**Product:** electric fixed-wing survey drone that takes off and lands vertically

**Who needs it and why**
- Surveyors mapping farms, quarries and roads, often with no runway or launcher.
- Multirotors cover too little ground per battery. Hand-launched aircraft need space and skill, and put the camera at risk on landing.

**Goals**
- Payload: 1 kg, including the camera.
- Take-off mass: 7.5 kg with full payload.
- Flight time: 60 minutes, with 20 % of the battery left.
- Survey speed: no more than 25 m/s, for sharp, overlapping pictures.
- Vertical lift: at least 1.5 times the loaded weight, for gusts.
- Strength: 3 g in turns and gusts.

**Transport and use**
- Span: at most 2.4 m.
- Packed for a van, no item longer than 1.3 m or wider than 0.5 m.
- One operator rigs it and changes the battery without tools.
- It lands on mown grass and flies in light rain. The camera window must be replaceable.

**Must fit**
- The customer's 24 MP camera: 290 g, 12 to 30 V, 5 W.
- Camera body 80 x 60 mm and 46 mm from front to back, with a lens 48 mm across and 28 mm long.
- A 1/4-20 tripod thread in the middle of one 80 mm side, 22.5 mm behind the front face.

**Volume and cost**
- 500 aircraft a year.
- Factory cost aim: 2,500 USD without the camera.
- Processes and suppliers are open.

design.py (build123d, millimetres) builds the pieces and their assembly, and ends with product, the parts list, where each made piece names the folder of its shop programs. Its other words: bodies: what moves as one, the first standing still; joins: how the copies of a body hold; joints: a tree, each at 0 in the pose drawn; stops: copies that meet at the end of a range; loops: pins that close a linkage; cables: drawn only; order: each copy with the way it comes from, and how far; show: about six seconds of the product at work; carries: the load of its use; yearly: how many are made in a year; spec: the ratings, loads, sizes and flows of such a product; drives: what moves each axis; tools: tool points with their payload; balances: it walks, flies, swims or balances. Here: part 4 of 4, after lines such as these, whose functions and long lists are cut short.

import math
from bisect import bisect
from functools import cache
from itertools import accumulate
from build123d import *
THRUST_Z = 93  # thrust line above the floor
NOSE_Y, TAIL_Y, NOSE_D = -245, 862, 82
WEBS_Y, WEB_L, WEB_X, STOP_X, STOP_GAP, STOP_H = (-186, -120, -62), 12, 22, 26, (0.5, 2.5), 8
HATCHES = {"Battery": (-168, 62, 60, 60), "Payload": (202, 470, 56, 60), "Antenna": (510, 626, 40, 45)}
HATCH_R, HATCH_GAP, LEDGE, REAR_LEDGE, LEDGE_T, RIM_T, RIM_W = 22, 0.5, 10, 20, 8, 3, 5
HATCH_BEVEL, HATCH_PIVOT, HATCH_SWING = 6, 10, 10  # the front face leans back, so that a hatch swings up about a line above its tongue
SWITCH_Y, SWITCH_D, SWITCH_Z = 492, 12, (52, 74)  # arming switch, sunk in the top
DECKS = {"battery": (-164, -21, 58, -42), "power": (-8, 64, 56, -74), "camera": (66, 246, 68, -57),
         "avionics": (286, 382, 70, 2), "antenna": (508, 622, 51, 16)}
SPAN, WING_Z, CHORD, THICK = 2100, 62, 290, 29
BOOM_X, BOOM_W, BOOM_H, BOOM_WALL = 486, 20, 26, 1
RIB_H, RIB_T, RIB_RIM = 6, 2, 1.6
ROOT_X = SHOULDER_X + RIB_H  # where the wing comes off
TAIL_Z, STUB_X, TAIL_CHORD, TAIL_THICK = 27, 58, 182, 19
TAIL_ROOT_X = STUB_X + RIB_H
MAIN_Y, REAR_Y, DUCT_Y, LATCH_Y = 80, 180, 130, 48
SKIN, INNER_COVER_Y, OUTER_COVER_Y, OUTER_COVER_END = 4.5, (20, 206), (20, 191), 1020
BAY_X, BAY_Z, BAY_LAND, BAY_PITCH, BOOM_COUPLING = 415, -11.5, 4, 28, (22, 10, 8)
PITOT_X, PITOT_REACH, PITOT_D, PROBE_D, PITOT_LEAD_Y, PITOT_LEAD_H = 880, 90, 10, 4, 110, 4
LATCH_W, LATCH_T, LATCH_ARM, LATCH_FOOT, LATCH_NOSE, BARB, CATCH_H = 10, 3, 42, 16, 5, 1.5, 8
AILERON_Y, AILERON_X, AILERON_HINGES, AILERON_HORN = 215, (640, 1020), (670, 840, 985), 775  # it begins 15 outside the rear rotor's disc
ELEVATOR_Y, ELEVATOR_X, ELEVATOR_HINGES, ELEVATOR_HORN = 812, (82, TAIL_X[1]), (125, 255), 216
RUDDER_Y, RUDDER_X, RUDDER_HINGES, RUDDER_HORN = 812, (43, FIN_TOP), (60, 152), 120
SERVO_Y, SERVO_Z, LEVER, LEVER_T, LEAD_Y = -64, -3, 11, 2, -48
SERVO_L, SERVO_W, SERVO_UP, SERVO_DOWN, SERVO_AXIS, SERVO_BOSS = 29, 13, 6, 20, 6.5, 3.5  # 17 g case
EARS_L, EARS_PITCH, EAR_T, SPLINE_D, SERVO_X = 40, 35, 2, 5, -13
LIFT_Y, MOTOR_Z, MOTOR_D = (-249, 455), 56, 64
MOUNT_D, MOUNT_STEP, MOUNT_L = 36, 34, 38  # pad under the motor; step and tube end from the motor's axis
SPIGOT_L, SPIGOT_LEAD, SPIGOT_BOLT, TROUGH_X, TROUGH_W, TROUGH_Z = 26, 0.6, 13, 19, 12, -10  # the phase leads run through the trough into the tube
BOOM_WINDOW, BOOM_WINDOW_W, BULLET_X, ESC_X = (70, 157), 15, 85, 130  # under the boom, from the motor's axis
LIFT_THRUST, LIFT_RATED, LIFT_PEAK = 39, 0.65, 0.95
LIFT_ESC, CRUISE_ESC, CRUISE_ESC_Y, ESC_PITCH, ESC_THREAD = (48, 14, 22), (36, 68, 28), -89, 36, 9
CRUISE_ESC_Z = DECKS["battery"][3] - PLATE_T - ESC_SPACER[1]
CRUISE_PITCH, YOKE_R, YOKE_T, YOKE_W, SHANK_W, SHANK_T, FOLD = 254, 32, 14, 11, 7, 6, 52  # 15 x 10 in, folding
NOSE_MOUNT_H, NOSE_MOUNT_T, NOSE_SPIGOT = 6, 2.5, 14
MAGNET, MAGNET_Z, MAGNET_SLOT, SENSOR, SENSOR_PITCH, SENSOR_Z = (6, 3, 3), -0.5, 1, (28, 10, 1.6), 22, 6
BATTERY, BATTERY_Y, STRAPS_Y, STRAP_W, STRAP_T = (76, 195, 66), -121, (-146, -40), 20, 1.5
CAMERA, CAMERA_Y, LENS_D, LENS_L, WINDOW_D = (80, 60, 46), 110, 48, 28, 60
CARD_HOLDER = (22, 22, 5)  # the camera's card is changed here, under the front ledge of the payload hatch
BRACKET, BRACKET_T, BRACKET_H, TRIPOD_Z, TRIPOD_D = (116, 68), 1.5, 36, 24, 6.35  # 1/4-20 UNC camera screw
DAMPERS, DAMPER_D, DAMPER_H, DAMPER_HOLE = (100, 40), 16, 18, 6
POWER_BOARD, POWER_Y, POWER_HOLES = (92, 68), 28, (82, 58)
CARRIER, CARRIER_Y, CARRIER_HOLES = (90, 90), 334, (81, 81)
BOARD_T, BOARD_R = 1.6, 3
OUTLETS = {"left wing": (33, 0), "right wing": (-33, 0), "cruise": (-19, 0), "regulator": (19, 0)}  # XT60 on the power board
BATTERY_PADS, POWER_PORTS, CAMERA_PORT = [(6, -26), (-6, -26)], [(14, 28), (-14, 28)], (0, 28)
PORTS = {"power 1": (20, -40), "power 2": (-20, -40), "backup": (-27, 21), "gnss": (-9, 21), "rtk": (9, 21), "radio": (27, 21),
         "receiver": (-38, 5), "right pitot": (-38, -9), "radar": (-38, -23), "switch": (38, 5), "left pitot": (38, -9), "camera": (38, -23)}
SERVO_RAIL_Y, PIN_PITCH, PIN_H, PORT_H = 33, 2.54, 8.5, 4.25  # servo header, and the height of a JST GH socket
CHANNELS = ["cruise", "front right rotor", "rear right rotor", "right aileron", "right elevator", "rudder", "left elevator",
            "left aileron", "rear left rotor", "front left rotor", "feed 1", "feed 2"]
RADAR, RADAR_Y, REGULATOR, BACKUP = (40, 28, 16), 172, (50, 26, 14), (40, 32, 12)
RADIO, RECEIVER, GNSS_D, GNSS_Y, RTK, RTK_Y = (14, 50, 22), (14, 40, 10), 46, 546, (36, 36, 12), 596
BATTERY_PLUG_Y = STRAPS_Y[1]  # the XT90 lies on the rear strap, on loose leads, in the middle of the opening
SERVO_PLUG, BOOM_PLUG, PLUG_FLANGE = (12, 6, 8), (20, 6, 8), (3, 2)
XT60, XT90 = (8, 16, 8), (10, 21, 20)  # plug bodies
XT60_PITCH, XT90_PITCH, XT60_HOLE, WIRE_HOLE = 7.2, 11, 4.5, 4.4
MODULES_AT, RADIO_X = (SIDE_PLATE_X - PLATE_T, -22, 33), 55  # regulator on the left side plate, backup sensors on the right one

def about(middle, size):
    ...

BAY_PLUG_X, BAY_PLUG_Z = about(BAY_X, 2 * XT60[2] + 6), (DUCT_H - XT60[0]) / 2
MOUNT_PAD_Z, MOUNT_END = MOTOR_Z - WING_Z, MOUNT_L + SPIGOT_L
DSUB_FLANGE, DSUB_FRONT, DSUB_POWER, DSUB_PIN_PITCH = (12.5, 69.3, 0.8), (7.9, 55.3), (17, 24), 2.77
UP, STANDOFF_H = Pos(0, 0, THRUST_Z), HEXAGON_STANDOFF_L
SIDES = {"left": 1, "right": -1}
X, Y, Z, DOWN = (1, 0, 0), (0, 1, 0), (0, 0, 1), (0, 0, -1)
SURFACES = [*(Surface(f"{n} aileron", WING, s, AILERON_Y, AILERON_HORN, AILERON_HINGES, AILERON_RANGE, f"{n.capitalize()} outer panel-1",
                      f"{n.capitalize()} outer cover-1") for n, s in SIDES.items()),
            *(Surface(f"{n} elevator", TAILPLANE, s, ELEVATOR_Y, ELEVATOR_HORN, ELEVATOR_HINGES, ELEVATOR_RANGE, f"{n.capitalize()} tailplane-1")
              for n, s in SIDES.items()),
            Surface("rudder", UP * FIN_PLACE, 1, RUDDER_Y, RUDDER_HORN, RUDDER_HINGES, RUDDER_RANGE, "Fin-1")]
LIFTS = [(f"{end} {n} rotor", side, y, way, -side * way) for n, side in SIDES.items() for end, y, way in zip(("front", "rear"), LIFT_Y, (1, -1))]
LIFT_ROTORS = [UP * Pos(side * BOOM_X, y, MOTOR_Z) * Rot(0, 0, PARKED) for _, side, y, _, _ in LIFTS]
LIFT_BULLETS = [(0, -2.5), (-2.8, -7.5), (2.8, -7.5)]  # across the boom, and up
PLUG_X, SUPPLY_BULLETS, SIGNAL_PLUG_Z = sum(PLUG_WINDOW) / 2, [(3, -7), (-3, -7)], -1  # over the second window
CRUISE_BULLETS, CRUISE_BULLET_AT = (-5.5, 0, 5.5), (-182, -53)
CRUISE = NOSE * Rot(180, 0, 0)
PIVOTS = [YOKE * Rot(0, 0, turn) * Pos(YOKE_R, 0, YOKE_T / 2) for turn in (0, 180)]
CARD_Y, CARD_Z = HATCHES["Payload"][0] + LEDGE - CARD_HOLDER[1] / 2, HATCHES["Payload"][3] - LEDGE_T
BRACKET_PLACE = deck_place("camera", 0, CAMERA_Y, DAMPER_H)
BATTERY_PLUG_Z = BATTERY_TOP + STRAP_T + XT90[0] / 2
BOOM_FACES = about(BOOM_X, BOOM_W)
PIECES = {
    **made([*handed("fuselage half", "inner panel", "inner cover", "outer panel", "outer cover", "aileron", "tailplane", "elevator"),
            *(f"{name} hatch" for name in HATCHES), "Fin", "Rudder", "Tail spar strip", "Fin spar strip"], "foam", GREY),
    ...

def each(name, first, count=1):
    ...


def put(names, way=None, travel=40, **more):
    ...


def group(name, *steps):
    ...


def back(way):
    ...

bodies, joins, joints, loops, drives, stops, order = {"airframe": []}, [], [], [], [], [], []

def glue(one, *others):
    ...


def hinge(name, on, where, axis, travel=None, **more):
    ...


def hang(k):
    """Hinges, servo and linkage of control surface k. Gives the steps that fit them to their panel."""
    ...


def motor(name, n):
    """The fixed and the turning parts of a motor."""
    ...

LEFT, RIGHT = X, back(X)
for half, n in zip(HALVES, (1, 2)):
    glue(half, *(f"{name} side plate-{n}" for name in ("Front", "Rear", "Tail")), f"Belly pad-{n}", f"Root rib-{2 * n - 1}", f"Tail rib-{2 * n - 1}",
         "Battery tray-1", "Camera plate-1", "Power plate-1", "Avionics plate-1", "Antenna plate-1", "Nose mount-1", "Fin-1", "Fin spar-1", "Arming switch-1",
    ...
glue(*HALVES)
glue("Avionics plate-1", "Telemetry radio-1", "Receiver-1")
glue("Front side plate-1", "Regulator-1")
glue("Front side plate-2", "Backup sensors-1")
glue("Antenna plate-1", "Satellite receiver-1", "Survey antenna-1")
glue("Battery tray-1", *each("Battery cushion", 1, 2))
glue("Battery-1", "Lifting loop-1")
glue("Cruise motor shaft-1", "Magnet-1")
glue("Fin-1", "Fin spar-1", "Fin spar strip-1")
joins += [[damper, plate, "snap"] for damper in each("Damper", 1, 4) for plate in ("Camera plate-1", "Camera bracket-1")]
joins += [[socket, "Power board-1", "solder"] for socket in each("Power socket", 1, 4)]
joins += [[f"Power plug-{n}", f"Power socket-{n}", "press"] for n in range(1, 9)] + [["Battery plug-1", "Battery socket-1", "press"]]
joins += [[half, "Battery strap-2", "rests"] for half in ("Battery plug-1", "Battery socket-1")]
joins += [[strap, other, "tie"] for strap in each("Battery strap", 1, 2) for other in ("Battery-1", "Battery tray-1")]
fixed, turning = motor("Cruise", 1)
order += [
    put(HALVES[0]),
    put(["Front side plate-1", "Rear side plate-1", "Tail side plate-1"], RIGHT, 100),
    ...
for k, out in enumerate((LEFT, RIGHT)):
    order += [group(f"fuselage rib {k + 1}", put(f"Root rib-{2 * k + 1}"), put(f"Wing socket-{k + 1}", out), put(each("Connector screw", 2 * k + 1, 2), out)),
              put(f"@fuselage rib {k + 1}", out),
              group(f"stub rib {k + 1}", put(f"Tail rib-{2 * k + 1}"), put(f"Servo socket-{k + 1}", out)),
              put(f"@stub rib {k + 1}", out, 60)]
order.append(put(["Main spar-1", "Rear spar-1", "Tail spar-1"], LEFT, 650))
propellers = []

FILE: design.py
for k, (name, out) in enumerate(zip(SIDES, (LEFT, RIGHT))):
    n, hand, inboard = k + 1, name.capitalize(), back(out)
    boom, crossings = f"{hand} boom-1", [f"Main boom sleeve-{n}", f"Rear boom sleeve-{n}"]
    units, hooked = [], [[0, 0, BARB + 0.5], [30 * out[0], 0, 0]]
    for m in (2 * n - 1, 2 * n):
        rotor, side, y, way, turn = LIFTS[m - 1]
        fixed, turning = motor("Lift", m)
        propeller, screws = f"{'Anticlockwise' if turn > 0 else 'Clockwise'} propeller-{n}", each("Propeller screw", 2 * m - 1, 2)
        bodies[rotor] = [*turning, propeller, *screws]
        hinge(rotor, "airframe", LIFT_ROTORS[m - 1].position, (0, 0, turn))
        drives.append({"joint": rotor, "by": [fixed[1], turning[0]], "rated": LIFT_RATED, "peak": LIFT_PEAK, "speed": 42000})
        glue(boom, f"Motor mount-{m}", f"Lift controller-{m}")
        bullets = each("Bullet connector", 3 * m - 2, 3)
        units += [put(f"Lift controller-{m}", DOWN),
                  group(f"{rotor} unit", put(f"Motor mount-{m}"), put(fixed + turning, Z), put(each("Short screw", 4 * m - 3, 4), DOWN)),
                  put(f"@{rotor} unit", (0, -way, 0)), put(f"Spacer-{8 + m}", out), put(f"Mount bolt-{m}", out), put(f"Locknut-{8 + m}", inboard),
                  put(bullets[0], DOWN), put(bullets[1:], DOWN),
                  put(f"Servo coupling-{len(SURFACES) + m}", DOWN), put(each("Bullet connector", 3 * len(LIFTS) + 2 * m + 2, 2), DOWN)]
        propellers += [put(propeller, Z), put(screws, Z)]
    inner, inner_cover, outer, outer_cover = (f"{hand} {piece}-1" for piece in ("inner panel", "inner cover", "outer panel", "outer cover"))
    sleeves, spars, tailplane = [f"Main wing sleeve-{n}", f"Rear wing sleeve-{n}"], [f"Main outer spar-{n}", f"Rear outer spar-{n}"], f"{hand} tailplane-1"
    root_latch, boom_latch, tail_latch = each("Latch", 3 * k + 1, 3)
    glue(inner, inner_cover, *sleeves, root_latch, f"Root rib-{2 * n}", f"End rib-{n}")
    bay_frame, bay_sockets = f"Servo frame-{len(SURFACES) + n}", [*each("Power socket", len(OUTLETS) + 2 * k + 1, 2), f"Boom coupling-{n}"]
    glue(inner_cover, *sleeves, bay_frame)
    glue(inner, *bay_sockets)  # on hook-and-loop tape
    glue(f"Root rib-{2 * n}", *sleeves)
    glue(f"End rib-{n}", *sleeves)
    glue(boom, f"Boom socket-{n}", *crossings, *each("Main clamp", 2 * n - 1, 2), *each("Rear clamp", 2 * n - 1, 2))
    glue(outer, outer_cover, *spars, boom_latch, f"Panel rib-{n}", f"Pitot-{n}")
    glue(f"Panel rib-{n}", *spars, f"Boom plug-{n}")
    glue(tailplane, f"Tail sleeve-{n}", f"Tail spar strip-{n}", tail_latch, f"Tail rib-{2 * n}")
    glue(f"Tail rib-{2 * n}", f"Tail sleeve-{n}", f"Servo plug-{n}")
    joins += [[root_latch, f"Root rib-{2 * n - 1}", "snap"], [boom_latch, boom, "snap"], [tail_latch, f"Tail rib-{2 * n - 1}", "snap"]]
    order += [
        group(f"{name} boom", put(boom), put([*crossings, f"Boom socket-{n}"], out), *units, put(each("Spacer", 4 * k + 1, 4), out),
              put([f"Main clamp-{2 * n - 1}", f"Rear clamp-{2 * n - 1}"], inboard), put([f"Main clamp-{2 * n}", f"Rear clamp-{2 * n}"], out),
              put(f"End rib-{n}", inboard), put(each("Locknut", 4 * k + 1, 4), inboard), put(each("Clamp screw", 4 * k + 1, 4), out, 50)),
        group(f"{name} inner frame", put(f"Root rib-{2 * n}"), put(f"Wing plug-{n}", inboard), put(each("Connector screw", 2 * k + 5, 2), inboard),
              put(sleeves, out), put(root_latch, path=hooked)),
        # The panel's harness is soldered on the bench and laid in before the cover; the boom's plugs then pass through the end rib to the bay
        group(f"{name} inner wing", put(inner), put(f"@{name} inner frame", DOWN), put(bay_sockets, DOWN), put(inner_cover, DOWN), put(bay_frame, DOWN),
              put(f"@{name} boom", out), put(each("Power plug", len(OUTLETS) + 2 * k + 1, 2), path=[[7 * out[0], 0, 0], [0, 0, -40]]),
              put(f"Plug cover-{n}", DOWN), put(each("Servo screw", 6 * len(SURFACES) + 4 * k + 3, 4), DOWN)),
        put(f"@{name} inner wing", out, 400),
        group(f"{name} outer frame", put(f"Panel rib-{n}"), put(f"Boom plug-{n}", inboard), put(spars, out, 140), put(boom_latch, path=hooked)),
        group(f"{name} outer wing", put(outer), put(f"@{name} outer frame", DOWN), put(outer_cover, DOWN), put(f"Pitot-{n}", back(Y)), *hang(k)),
        put(f"@{name} outer wing", out, 150),
        group(f"{name} tail frame", put(f"Tail rib-{2 * n}"), put(f"Servo plug-{n}", inboard), put(f"Tail sleeve-{n}", out), put(tail_latch, path=hooked)),
        group(f"{name} tail", put(tailplane), put(f"@{name} tail frame", DOWN), put(f"Tail spar strip-{n}", DOWN), *hang(2 + k)),
        put(f"@{name} tail", out, 200),
    ]

# ---- Camera, battery and hatches; the propellers go on last
battery_drop = (HATCHES["Battery"][0] + LEDGE + HATCHES["Battery"][1] - REAR_LEDGE) / 2 - BATTERY_Y
camera_drop = HATCHES["Payload"][0] + LEDGE + CAMERA[1] / 2 + 5 - CAMERA_Y
order += [put("Camera-1", path=[[0, 0, LENS_L + 6], [0, camera_drop, 0], [0, 0, 160]]), put("Camera screw-1", path=[[0, -10, 0], [0, 0, 20], [0, -40, 0], [0, 0, 120]]),
          # The pack is carried by its loop: over the power board, forward under the nose's roof, and down between its stops
          group("pack", put("Battery-1"), put("Lifting loop-1", Z, 80)),
          put("@pack", path=[[0, 0, STOP_H / 2], [0, STOP_GAP[1], STOP_H / 2], [0, 20, 14], [0, battery_drop - 20 - STOP_GAP[1], 0], [0, 0, 160]]),
          put(each("Battery strap", 1, 2), in_place="threaded"),
          group("battery connector", put("Battery socket-1"), put("Battery plug-1", RIGHT)), put("@battery connector", Z, 80)]
for n, (name, (front, rear, _, seat)) in enumerate(HATCHES.items(), 1):
    glue(f"{name} hatch-1", f"Hatch tongue-{n}", f"Hatch clip-{n}")
    joins.append([f"Hatch clip-{n}", f"Hatch keeper-{n}", "snap"])
    swing = {"at": [0, front, THRUST_Z + seat + RIM_T + HATCH_PIVOT], "axis": list(X), "angle": HATCH_SWING}
    order += [group(f"{name.lower()} lid", put(f"{name} hatch-1"), put(f"Hatch tongue-{n}", DOWN), put(f"Hatch clip-{n}", Z)),
              put(f"@{name.lower()} lid", turn=swing, path=[[0, 12, 3], [0, 0, 60]])]
fixed, turning = motor("Cruise", 1)
bodies["cruise propeller"] = [*turning, "Magnet-1", "Propeller yoke-1", "Propeller nut-1"]
hinge("cruise propeller", "airframe", CRUISE.position, back(Y))
drives.append({"joint": "cruise propeller", "by": [fixed[1], turning[0]], "rated": 0.65, "peak": 1.1, "speed": 54000})
for n, (name, pivot) in enumerate(zip(SIDES, PIVOTS), 1):
    blade = [f"Propeller blade-{n}", "Propeller yoke-1"]
    bodies[f"{name} blade"] = blade[:1]
    hinge(f"{name} blade", "cruise propeller", pivot.position, -Plane(pivot).y_dir, [0, FOLD], holds_by="load")
    stops += [{"joint": f"{name} blade", "at": end, "between": blade} for end in (0, FOLD)]
order += [*propellers, put(["Propeller yoke-1", *each("Propeller blade", 1, 2)], back(Y)), put("Propeller nut-1", back(Y))]


# ======== Harness
# The leads weigh 0.38 kg. Their ties, and the plugs at the boards and modules, are left off

RED, DARK, SIGNAL, PHASE = "#c0281e rubber", "black rubber", "#d98a20 plastic", "#1c2c5c rubber"
BEND = 3.5  # radius of a bend, in diameters
AWG = {10: 5, 12: 4.2, 14: 3.3}  # diameters over the silicone


def lead(d, finish, *way, side=1):
    """A lead along straight runs between corners, given in airframe sizes for the left side."""
    way = [Vector(side * x, y, THRUST_Z + z) for x, y, z in way]
    runs = [(b - a).normalized() for a, b in zip(way, way[1:])]
    through = [(way[0], runs[0])]
    for corner, before, after in zip(way[1:], runs, runs[1:]):
        reach = max(BEND * d * math.tan(math.radians(before.get_angle(after)) / 2), d)
        through += [(corner - before * reach, before), (corner + after * reach, after)]
    through.append((way[-1], runs[-1]))
    return {"d": d, "finish": finish, "through": [["airframe", [round(v, 2) for v in at], [round(v, 3) for v in run]] for at, run in through]}


POWER_Z, CARRIER_Z = (DECKS[name][3] + STANDOFF_H + BOARD_T for name in ("power", "avionics"))
OUTLET_Z = POWER_Z + 2 * XT60[2] + 6
DSUB_X = about(ROOT_X, 2 * (RIB_H - RIB_T + 8))  # solder cups in the fuselage and in the wing
CAMERA_TOP = DECKS["camera"][3] + DAMPER_H + BRACKET_T + CAMERA[2]
SLACK_X, SLACK = (244, 280, 306, 342), 22  # a bow in the inner panel's leads lets their connectors be drawn out of the bay
POLES_OF = ((RED, 1), (DARK, -1))


def rise(x, y, z, height):
    """A lead comes down from a height onto a contact."""
    return (x, y, height), (x, y, z)


def onto_port(name, height):
    return rise(PORTS[name][0], CARRIER_Y + PORTS[name][1], CARRIER_Z + PORT_H, height)


def channel_x(name):
    return (CHANNELS.index(name) - (len(CHANNELS) - 1) / 2) * PIN_PITCH


def off_channel(name, height, side=1):
    return rise(side * channel_x(name), CARRIER_Y + SERVO_RAIL_Y, CARRIER_Z + PIN_H, height)[::-1]


def off_outlet(name, pole, height, side=1):
    return rise(side * OUTLETS[name][0], POWER_Y + pole * XT60_PITCH / 2, OUTLET_Z, height)[::-1]


def module_end(size):
    """The middle of the rear end of a module on the left side plate."""
    return MODULES_AT[0] - size[2] / 2, MODULES_AT[1] + size[0] / 2, MODULES_AT[2]


def along_wall(end, z):
    """Forward along the side plates to that end."""
    lane = MODULES_AT[0] - 2.5
    return (lane, 290, z), (lane, 40, z), (end[0], end[1] + 12, z), (*end[:2], z)


def supply_leads():
    """Battery to power board, and on to the cruise drive, the regulator and the camera."""
    esc_y, esc_z = about(CRUISE_ESC_Y, CRUISE_ESC[1]), CRUISE_ESC_Z - 3
    level, ends, regulator = BATTERY_PLUG_Z, about(0, 2 * XT90[2] + 6), module_end(REGULATOR)
    for (colour, pole), (pad_x, pad_y) in zip(POLES_OF, BATTERY_PADS):
        y, outlet, lane, low = BATTERY_PLUG_Y + pole * XT90_PITCH / 2, -98 + pole * XT90_PITCH / 2, 54 + 3 * pole, -25.5 - 3.5 * pole
        yield lead(AWG[10], colour, (-BATTERY[0] / 2, outlet, -16), (-58, outlet, -16), (-58, y, level), (ends[0], y, level))
        yield lead(AWG[10], colour, (ends[1], y, level), (lane, y, level), (lane, POWER_Y + pad_y, low), *rise(pad_x, POWER_Y + pad_y, POWER_Z, low))
        x, z = -15 - 3 * pole, -23.5 - 2 * pole
        yield lead(AWG[12], colour, *off_outlet("cruise", -pole, z), (x, -8, z), (x, -8, esc_z), (x, esc_y[1], esc_z))
        x, y, z = regulator[0] + 1.5 * pole, 15 + 1.5 * pole, -31 + 1.5 * pole
        yield lead(2, colour, *off_outlet("regulator", pole, z), (24, y, z), (x, y, z), (x, y, regulator[2] - 6), (x, regulator[1], regulator[2] - 6))
    for feed, z in (("feed 1", 36), ("feed 2", 33)):
        yield lead(2.4, RED, *off_channel(feed, z), (60, CARRIER_Y + SERVO_RAIL_Y, z), *along_wall(regulator, z))
    yield lead(1.8, SIGNAL, *off_channel("cruise", 29), (-64, CARRIER_Y + 20, 29), (-64, 262, 29), (-62, 200, -36), (-62, 66, -36), (-50, 12, -46), (0, 12, -46),
               (0, -14, esc_z), (0, esc_y[1], esc_z))
    # Three phases and the parking sensor's lead run under the pack and up into the nose
    y, z = CRUISE_BULLET_AT
    for x in CRUISE_BULLETS:
        yield lead(AWG[12], PHASE, (x, esc_y[0], esc_z), (x, y + 36, esc_z), (x, y + 18, z), (x, y - 20, z), (x, -218, -45), (x, -230, -22), (x, NOSE_Y - NOSE_MOUNT_H - 6.5, -22))
    yield lead(2.4, SIGNAL, (11, esc_y[0], esc_z), (11, y + 36, esc_z), (11, y + 18, z), (11, y - 20, z), (11, -218, -45), (11, -228, -22), (5, -230, 0),
               (5, NOSE_Y - NOSE_MOUNT_H + SENSOR_Z + SENSOR[2], 0))
    x, y = CAMERA_PORT[0], POWER_Y + CAMERA_PORT[1]
    yield lead(2.4, RED, *rise(x, y, POWER_Z + PORT_H, -36)[::-1], (28, y + 8, -36), (28, y + 8, CAMERA_TOP + 14), *rise(28, CAMERA_Y - 15, CAMERA_TOP, CAMERA_TOP + 14))


def to_bay(cup, lane, z, contact, way):
    """From a solder cup of the wing's plug along the duct to a contact in the bay; cup, lane and contact count from the duct's middle."""
    run = [(DSUB_X[1], cup, 0), (140, cup, 0), (210, lane, z), *((x, lane + bow, z) for x, bow in zip(SLACK_X, (0, SLACK, SLACK, 0))),
           (BAY_X - 39, lane, z), (BAY_X - 17, contact, BAY_PLUG_Z), (BAY_PLUG_X[0], contact, BAY_PLUG_Z)]
    return [(x, DUCT_Y - way * y, WING_Z + up) for x, y, up in run]


def from_bay(lane, z, contact, way):
    """From the boom's half of that connector to the end rib."""
    run = [(BAY_PLUG_X[1], contact, BAY_PLUG_Z), (BAY_X + 17, contact, BAY_PLUG_Z), (BAY_X + 39, lane, z)]
    return [(x, DUCT_Y - way * y, WING_Z + up) for x, y, up in run]


def wing_leads(name, side):
    """Power board and autopilot to the root connector, from there to the bay, and on to the lift drives, the aileron and the pitot."""
    for end, way in zip(LIFT_Y, (1, -1)):
        spar = (MAIN_Y, REAR_Y)[way < 0]

        def to_controller(across, z, top):
            """Through a connector over the boom's second window."""
            run = ((PLUG_X + 26, z), (PLUG_X - 16, z), (PLUG_X - 29, top), (ESC_X + LIFT_ESC[0] / 2, top))
            return [(BOOM_X + across, end + way * reach, WING_Z + up) for reach, up in run]

        for (colour, pole), reach, lane, (across, z) in zip(POLES_OF, DSUB_POWER, (5.3, 9), SUPPLY_BULLETS):
            cup, wall, low = DUCT_Y - way * reach, 67 - 2.2 * pole, -26.8 + 1.8 * way
            start = [(x - 1.7 * way, y, z) for x, y, z in off_outlet(f"{name} wing", pole, low, side)]
            yield lead(AWG[14], colour, *start, (wall, start[1][1], low), (wall, cup, 30), (wall, cup, WING_Z), (DSUB_X[0], cup, WING_Z), side=side)
            x, contact = BOOM_X + 1.75 * pole, (BAY_PITCH - pole * XT60_PITCH) / 2
            yield lead(AWG[14], colour, *to_bay(reach, lane, -2, contact, way), side=side)
            yield lead(AWG[14], colour, *from_bay(lane, -2, contact, way), (x, DUCT_Y - way * lane, WING_Z - 2), (x, spar + 16 * way, WING_Z - 10),
                       (x, spar - 40 * way, WING_Z - 10), *to_controller(across, z, -2), side=side)
        yield lead(1.6, SIGNAL, *to_bay(5.5, 5.5, 3, 3.3, way), side=side)
        yield lead(1.6, SIGNAL, *from_bay(5.5, 3, 3.3, way), (BOOM_X, DUCT_Y - way * 5.5, WING_Z + 3), (BOOM_X, spar + 20 * way, WING_Z + 10),
                   (BOOM_X, spar - 40 * way, WING_Z + 10), *to_controller(0, SIGNAL_PLUG_Z, 5), side=side)
        floor = TROUGH_Z + AWG[14] / 2 + 0.2
        for across, z in LIFT_BULLETS:
            wide = math.copysign(AWG[14] + 0.1, across) if across else 0
            run = ((ESC_X - LIFT_ESC[0] / 2, across, z), (MOUNT_END + 4, across, z), (MOUNT_L + SPIGOT_BOLT + 2, wide, floor), (26, wide, floor), (20, wide, -3))
            yield lead(AWG[14], PHASE, *((BOOM_X + x, end + way * reach, WING_Z + up) for reach, x, up in run), side=side)
    for channel, cup, height, lane in ((f"front {name} rotor", -5.5, 45, 58), (f"{name} aileron", -1.4, 49, 60.5), (f"rear {name} rotor", 5.5, 47, 56)):
        y = DUCT_Y + cup
        yield lead(1.8, SIGNAL, *off_channel(channel, height, side), (lane, CARRIER_Y + 24, height), (lane, y, height), (lane, y, WING_Z), (DSUB_X[0], y, WING_Z), side=side)
    port, y = [(side * x, y, z) for x, y, z in onto_port(f"{name} pitot", 36)], DUCT_Y + 2
    yield lead(2, DARK, (DSUB_X[0], y, WING_Z), (53, y, WING_Z), (53, y, 36), (53, CARRIER_Y - 36, 36), *port, side=side)
    # One lead of seven cores serves aileron and pitot as far as the boom's socket
    plug = about(BOOM_FACES[1] + PLUG_FLANGE[1], 2 * BOOM_PLUG[2])
    yield lead(3.4, SIGNAL, *to_bay(0, 0, 0, 0, 1), side=side)
    yield lead(3.4, SIGNAL, *from_bay(0, 0, 0, 1), (plug[0], DUCT_Y, WING_Z), side=side)
    y = AILERON_Y + LEAD_Y
    yield lead(2.4, SIGNAL, (plug[1], DUCT_Y + 2, WING_Z), (640, DUCT_Y + 2, WING_Z), (680, y, WING_Z), (AILERON_HORN + SERVO_X - SERVO_DOWN, y, WING_Z), side=side)
    z = WING_Z + PITOT_LEAD_H / 2
    yield lead(2, DARK, (plug[1], DUCT_Y - 2, z), (640, DUCT_Y - 2, z), (680, PITOT_LEAD_Y, z), (PITOT_X, PITOT_LEAD_Y, z), (PITOT_X, OUTER_COVER_Y[0], z), side=side)


def tail_leads():
    y = ELEVATOR_Y + LEAD_Y

    def aft(channel, x, side=1):
        return *off_channel(channel, 32, side), (x, 468, 32), (x, 496, -4), (x, 680, -12), (x, y, -12)

    for name, side in SIDES.items():
        yield lead(2.4, SIGNAL, *aft(f"{name} elevator", 4, side), (4, y, TAIL_Z), (TAIL_ROOT_X - SERVO_PLUG[2], y, TAIL_Z), side=side)
        yield lead(2.4, SIGNAL, (TAIL_ROOT_X + SERVO_PLUG[2], y, TAIL_Z), (ELEVATOR_HORN + SERVO_X - SERVO_DOWN, y, TAIL_Z), side=side)
    yield lead(2.4, SIGNAL, *aft("rudder", 1.3), (1.3, y, RUDDER_HORN + SERVO_X - SERVO_DOWN))


def avionics_leads():
    camera, avionics, antenna = (DECKS[name][3] for name in ("camera", "avionics", "antenna"))
    front, rear = DECKS["avionics"][0] - 6, CARRIER_Y + SERVO_RAIL_Y + 12  # the leads from the bays ahead rise in front of the deck
    for k, (x, y) in enumerate(POWER_PORTS, 1):
        way = math.copysign(1, x)
        yield lead(2.4, DARK, *rise(x, POWER_Y + y, POWER_Z + PORT_H, -44)[::-1], (63 * way, 66, -44), (63 * way, 160, -44), (52 * way, front, -30), (52 * way, front, 30),
                   *onto_port(f"power {k}", 30))
    port = [(-x, y, z) for x, y, z in onto_port("backup", 34)]
    yield lead(2.4, DARK, *port[::-1], (60, port[0][1], 34), *along_wall(module_end(BACKUP), 34), side=-1)
    yield lead(2.4, DARK, (-9, GNSS_Y - 21.2, antenna + 5), (-9, 505, antenna + 5), (-20, 470, 39), (-20, rear, 39), *onto_port("gnss", 39))
    yield lead(2.4, DARK, (RTK[0] / 2, RTK_Y, antenna + 6), (30, RTK_Y, antenna + 6), (30, 505, antenna + 6), (20, 470, 39), (20, rear, 39), *onto_port("rtk", 39))
    yield lead(2, DARK, *rise(RADIO_X - 3, CARRIER_Y + 12, avionics + RADIO[2], 32)[::-1], *onto_port("radio", 32))
    yield lead(2, DARK, *rise(-RADIO_X, CARRIER_Y + 5, avionics + RECEIVER[2], 26)[::-1], *onto_port("receiver", 26))
    yield lead(2, DARK, (-RADAR[0] / 2, RADAR_Y, camera - 10), (-44, RADAR_Y, camera - 10), (-44, RADAR_Y, camera + 10), (-46, front, -40), (-46, front, 26),
               *onto_port("radar", 26))
    yield lead(2, DARK, (30, CAMERA_Y + CAMERA[1] / 2, -16), (46, 200, -16), (46, front, -16), (46, front, 26), *onto_port("camera", 26))
    z = CARD_Z - CARD_HOLDER[2] / 2
    yield lead(0.5, DARK, *rise(0, CAMERA_Y + 15, CAMERA_TOP, z - 12)[::-1], (0, CARD_Y - 40, z - 12), (0, CARD_Y - 20, z), (0, CARD_Y - CARD_HOLDER[1] / 2, z))
    yield lead(1.6, DARK, (0, SWITCH_Y, SWITCH_Z[0]), (0, SWITCH_Y, 40), (30, 470, 42), *onto_port("switch", 42))


# Supply
#   22.2 V: the 6S 22 Ah pack, by 10 AWG and the anti-spark XT90 to the power board. At 9.0 kg hover takes 58 A, the transition 118 A for 8 s,
#     and full lift thrust 148 A for a second or two; the autopilot holds the pack to 150 A, and each controller limits its own current.
#     The board measures it and feeds four XT60: each wing (29 A in hover, 74 A at most, a 14 AWG pair for each motor), the cruise controller
#     (60 A, 12 AWG, through the board's cruise switch) and, through a 5 A fuse, the regulator. The motors have no fuse but the pack's own,
#     since one that opened in hover would drop the aircraft.
#   22.2 V, 0.25 A: the camera, by a 1 A fuse and a locking lead of its own from the power board. It has no cell, and stays in the aircraft.
#   6 V, 10 A: from the regulator by two leads to the carrier's servo header, and through a resettable fuse to each of five servos of 1.2 A stalled.
#   5.3 V, 2 x 2 A: two fused converters on the power board, each with its own lead and diode to the carrier, which leaves 5 V for the autopilot.
#     Each radio and sensor has a resettable fuse of its own, so that a short on its lead spares the rest.
# Drives and inputs
#   Lift motors (40 A at most): a 50 A controller in each end of the booms. A 14 AWG pair on two 40 A contacts and a signal lead run from the
#     root connector to an XT60 and the coupling in the wing's bay, and on through the boom to a servo coupling and two bullet connectors, which
#     face opposite ways so that they can't be crossed. Three 14 AWG phases with bullet connectors go to the motor. A boom's harness is laid
#     before its sleeves and spacers, and stays in it.
#   Cruise motor (60 A at most): the 80 A controller in the belly; signal from the header, three 12 AWG phases with bullet connectors through
#     the nose mount. The parking sensor has its own lead to this controller, which holds the blades level while the aircraft is armed and the
#     throttle is shut. It is taught the sensor's zero once, at the final test.
#   Commutation is sensorless and braking electrical. Each servo has its own driver and potentiometer, and a three-core lead from the header.
#   Satellite receivers, radar, pitots, camera trigger, radios and backup sensors: a locking JST GH lead each to the carrier.
#   Every lead to a panel passes a connector that mates as the panel slides home.
# Stop
#   The arming switch, and the kill switch over the radio, take the signal from all five controllers and the supply from the cruise controller,
#   whose switch is held on through both 5.3 V leads. From lift-off to touch-down a latch on the carrier bridges the arming switch, so that its
#   contact, lead and plug can't stop the motors; the kill switch still does. The XT90 takes off all power.
cables = [*supply_leads(), *(cable for name, side in SIDES.items() for cable in wing_leads(name, side)), *tail_leads(), *avionics_leads()]


def deflect(aileron, elevator, rudder):
    angles = (aileron[0], aileron[1], elevator, elevator, rudder)
    return {f"{s.name} servo": angle for s, angle in zip(SURFACES, angles)}


def lift_turns(turns):
    return {name: 360 * turns for name, *_ in LIFTS}


product = {
    "name": "4+1 quadplane survey drone",
    "yearly": 500,
    "pieces": PIECES,
    "bodies": bodies,
    "joins": joins,
    "joints": joints,
    "loops": loops,
    "stops": stops,
    "drives": drives,
    # The rated kilogram includes the camera
    "tools": [{"on": "Camera bracket-1", "at": list(BRACKET_PLACE.position), "payload_kg": 1}],
    "carries": [{"on": ["Camera bracket-1"], "newtons": 10}],
    "balances": True,
    "cables": cables,
    "order": order,
    "show": [{"move": lift_turns(4), "seconds": 1.5, "steady": True},
             {"move": {**lift_turns(6), "left blade": FOLD, "right blade": FOLD, "cruise propeller": 360}, "seconds": 1, "steady": True},
             {"move": {**lift_turns(7), "cruise propeller": 1440, **deflect((22, -28), 28, 25)}, "seconds": 1.2, "steady": True},
             {"move": {"cruise propeller": 2880, **deflect((-28, 22), -20, -25)}, "seconds": 1.5, "steady": True},
             {"move": {"cruise propeller": 3600, **deflect((0, 0), 0, 0)}, "seconds": 0.8, "steady": True}],
    "spec": {"size": [SPAN, None, None], "grams": 7500, "volts": 22.2,
             # Full thrust of each motor, and the air's moment on each surface at the top cruise speed
             "loads": [*({"on": base, "newtons": LIFT_THRUST, "way": list(Z)} for base in each("Lift motor base", 1, 4)),
                       {"on": "Cruise motor base-1", "newtons": 40, "way": back(Y)}],
             "work": [{"drive": f"{s.name} servo", "by": "motor", "out": s.name, "travel": s.travel[1] - s.travel[0],
                       "newtons": 110 if "aileron" in s.name else 35, "rated": 340} for s in SURFACES]},
}
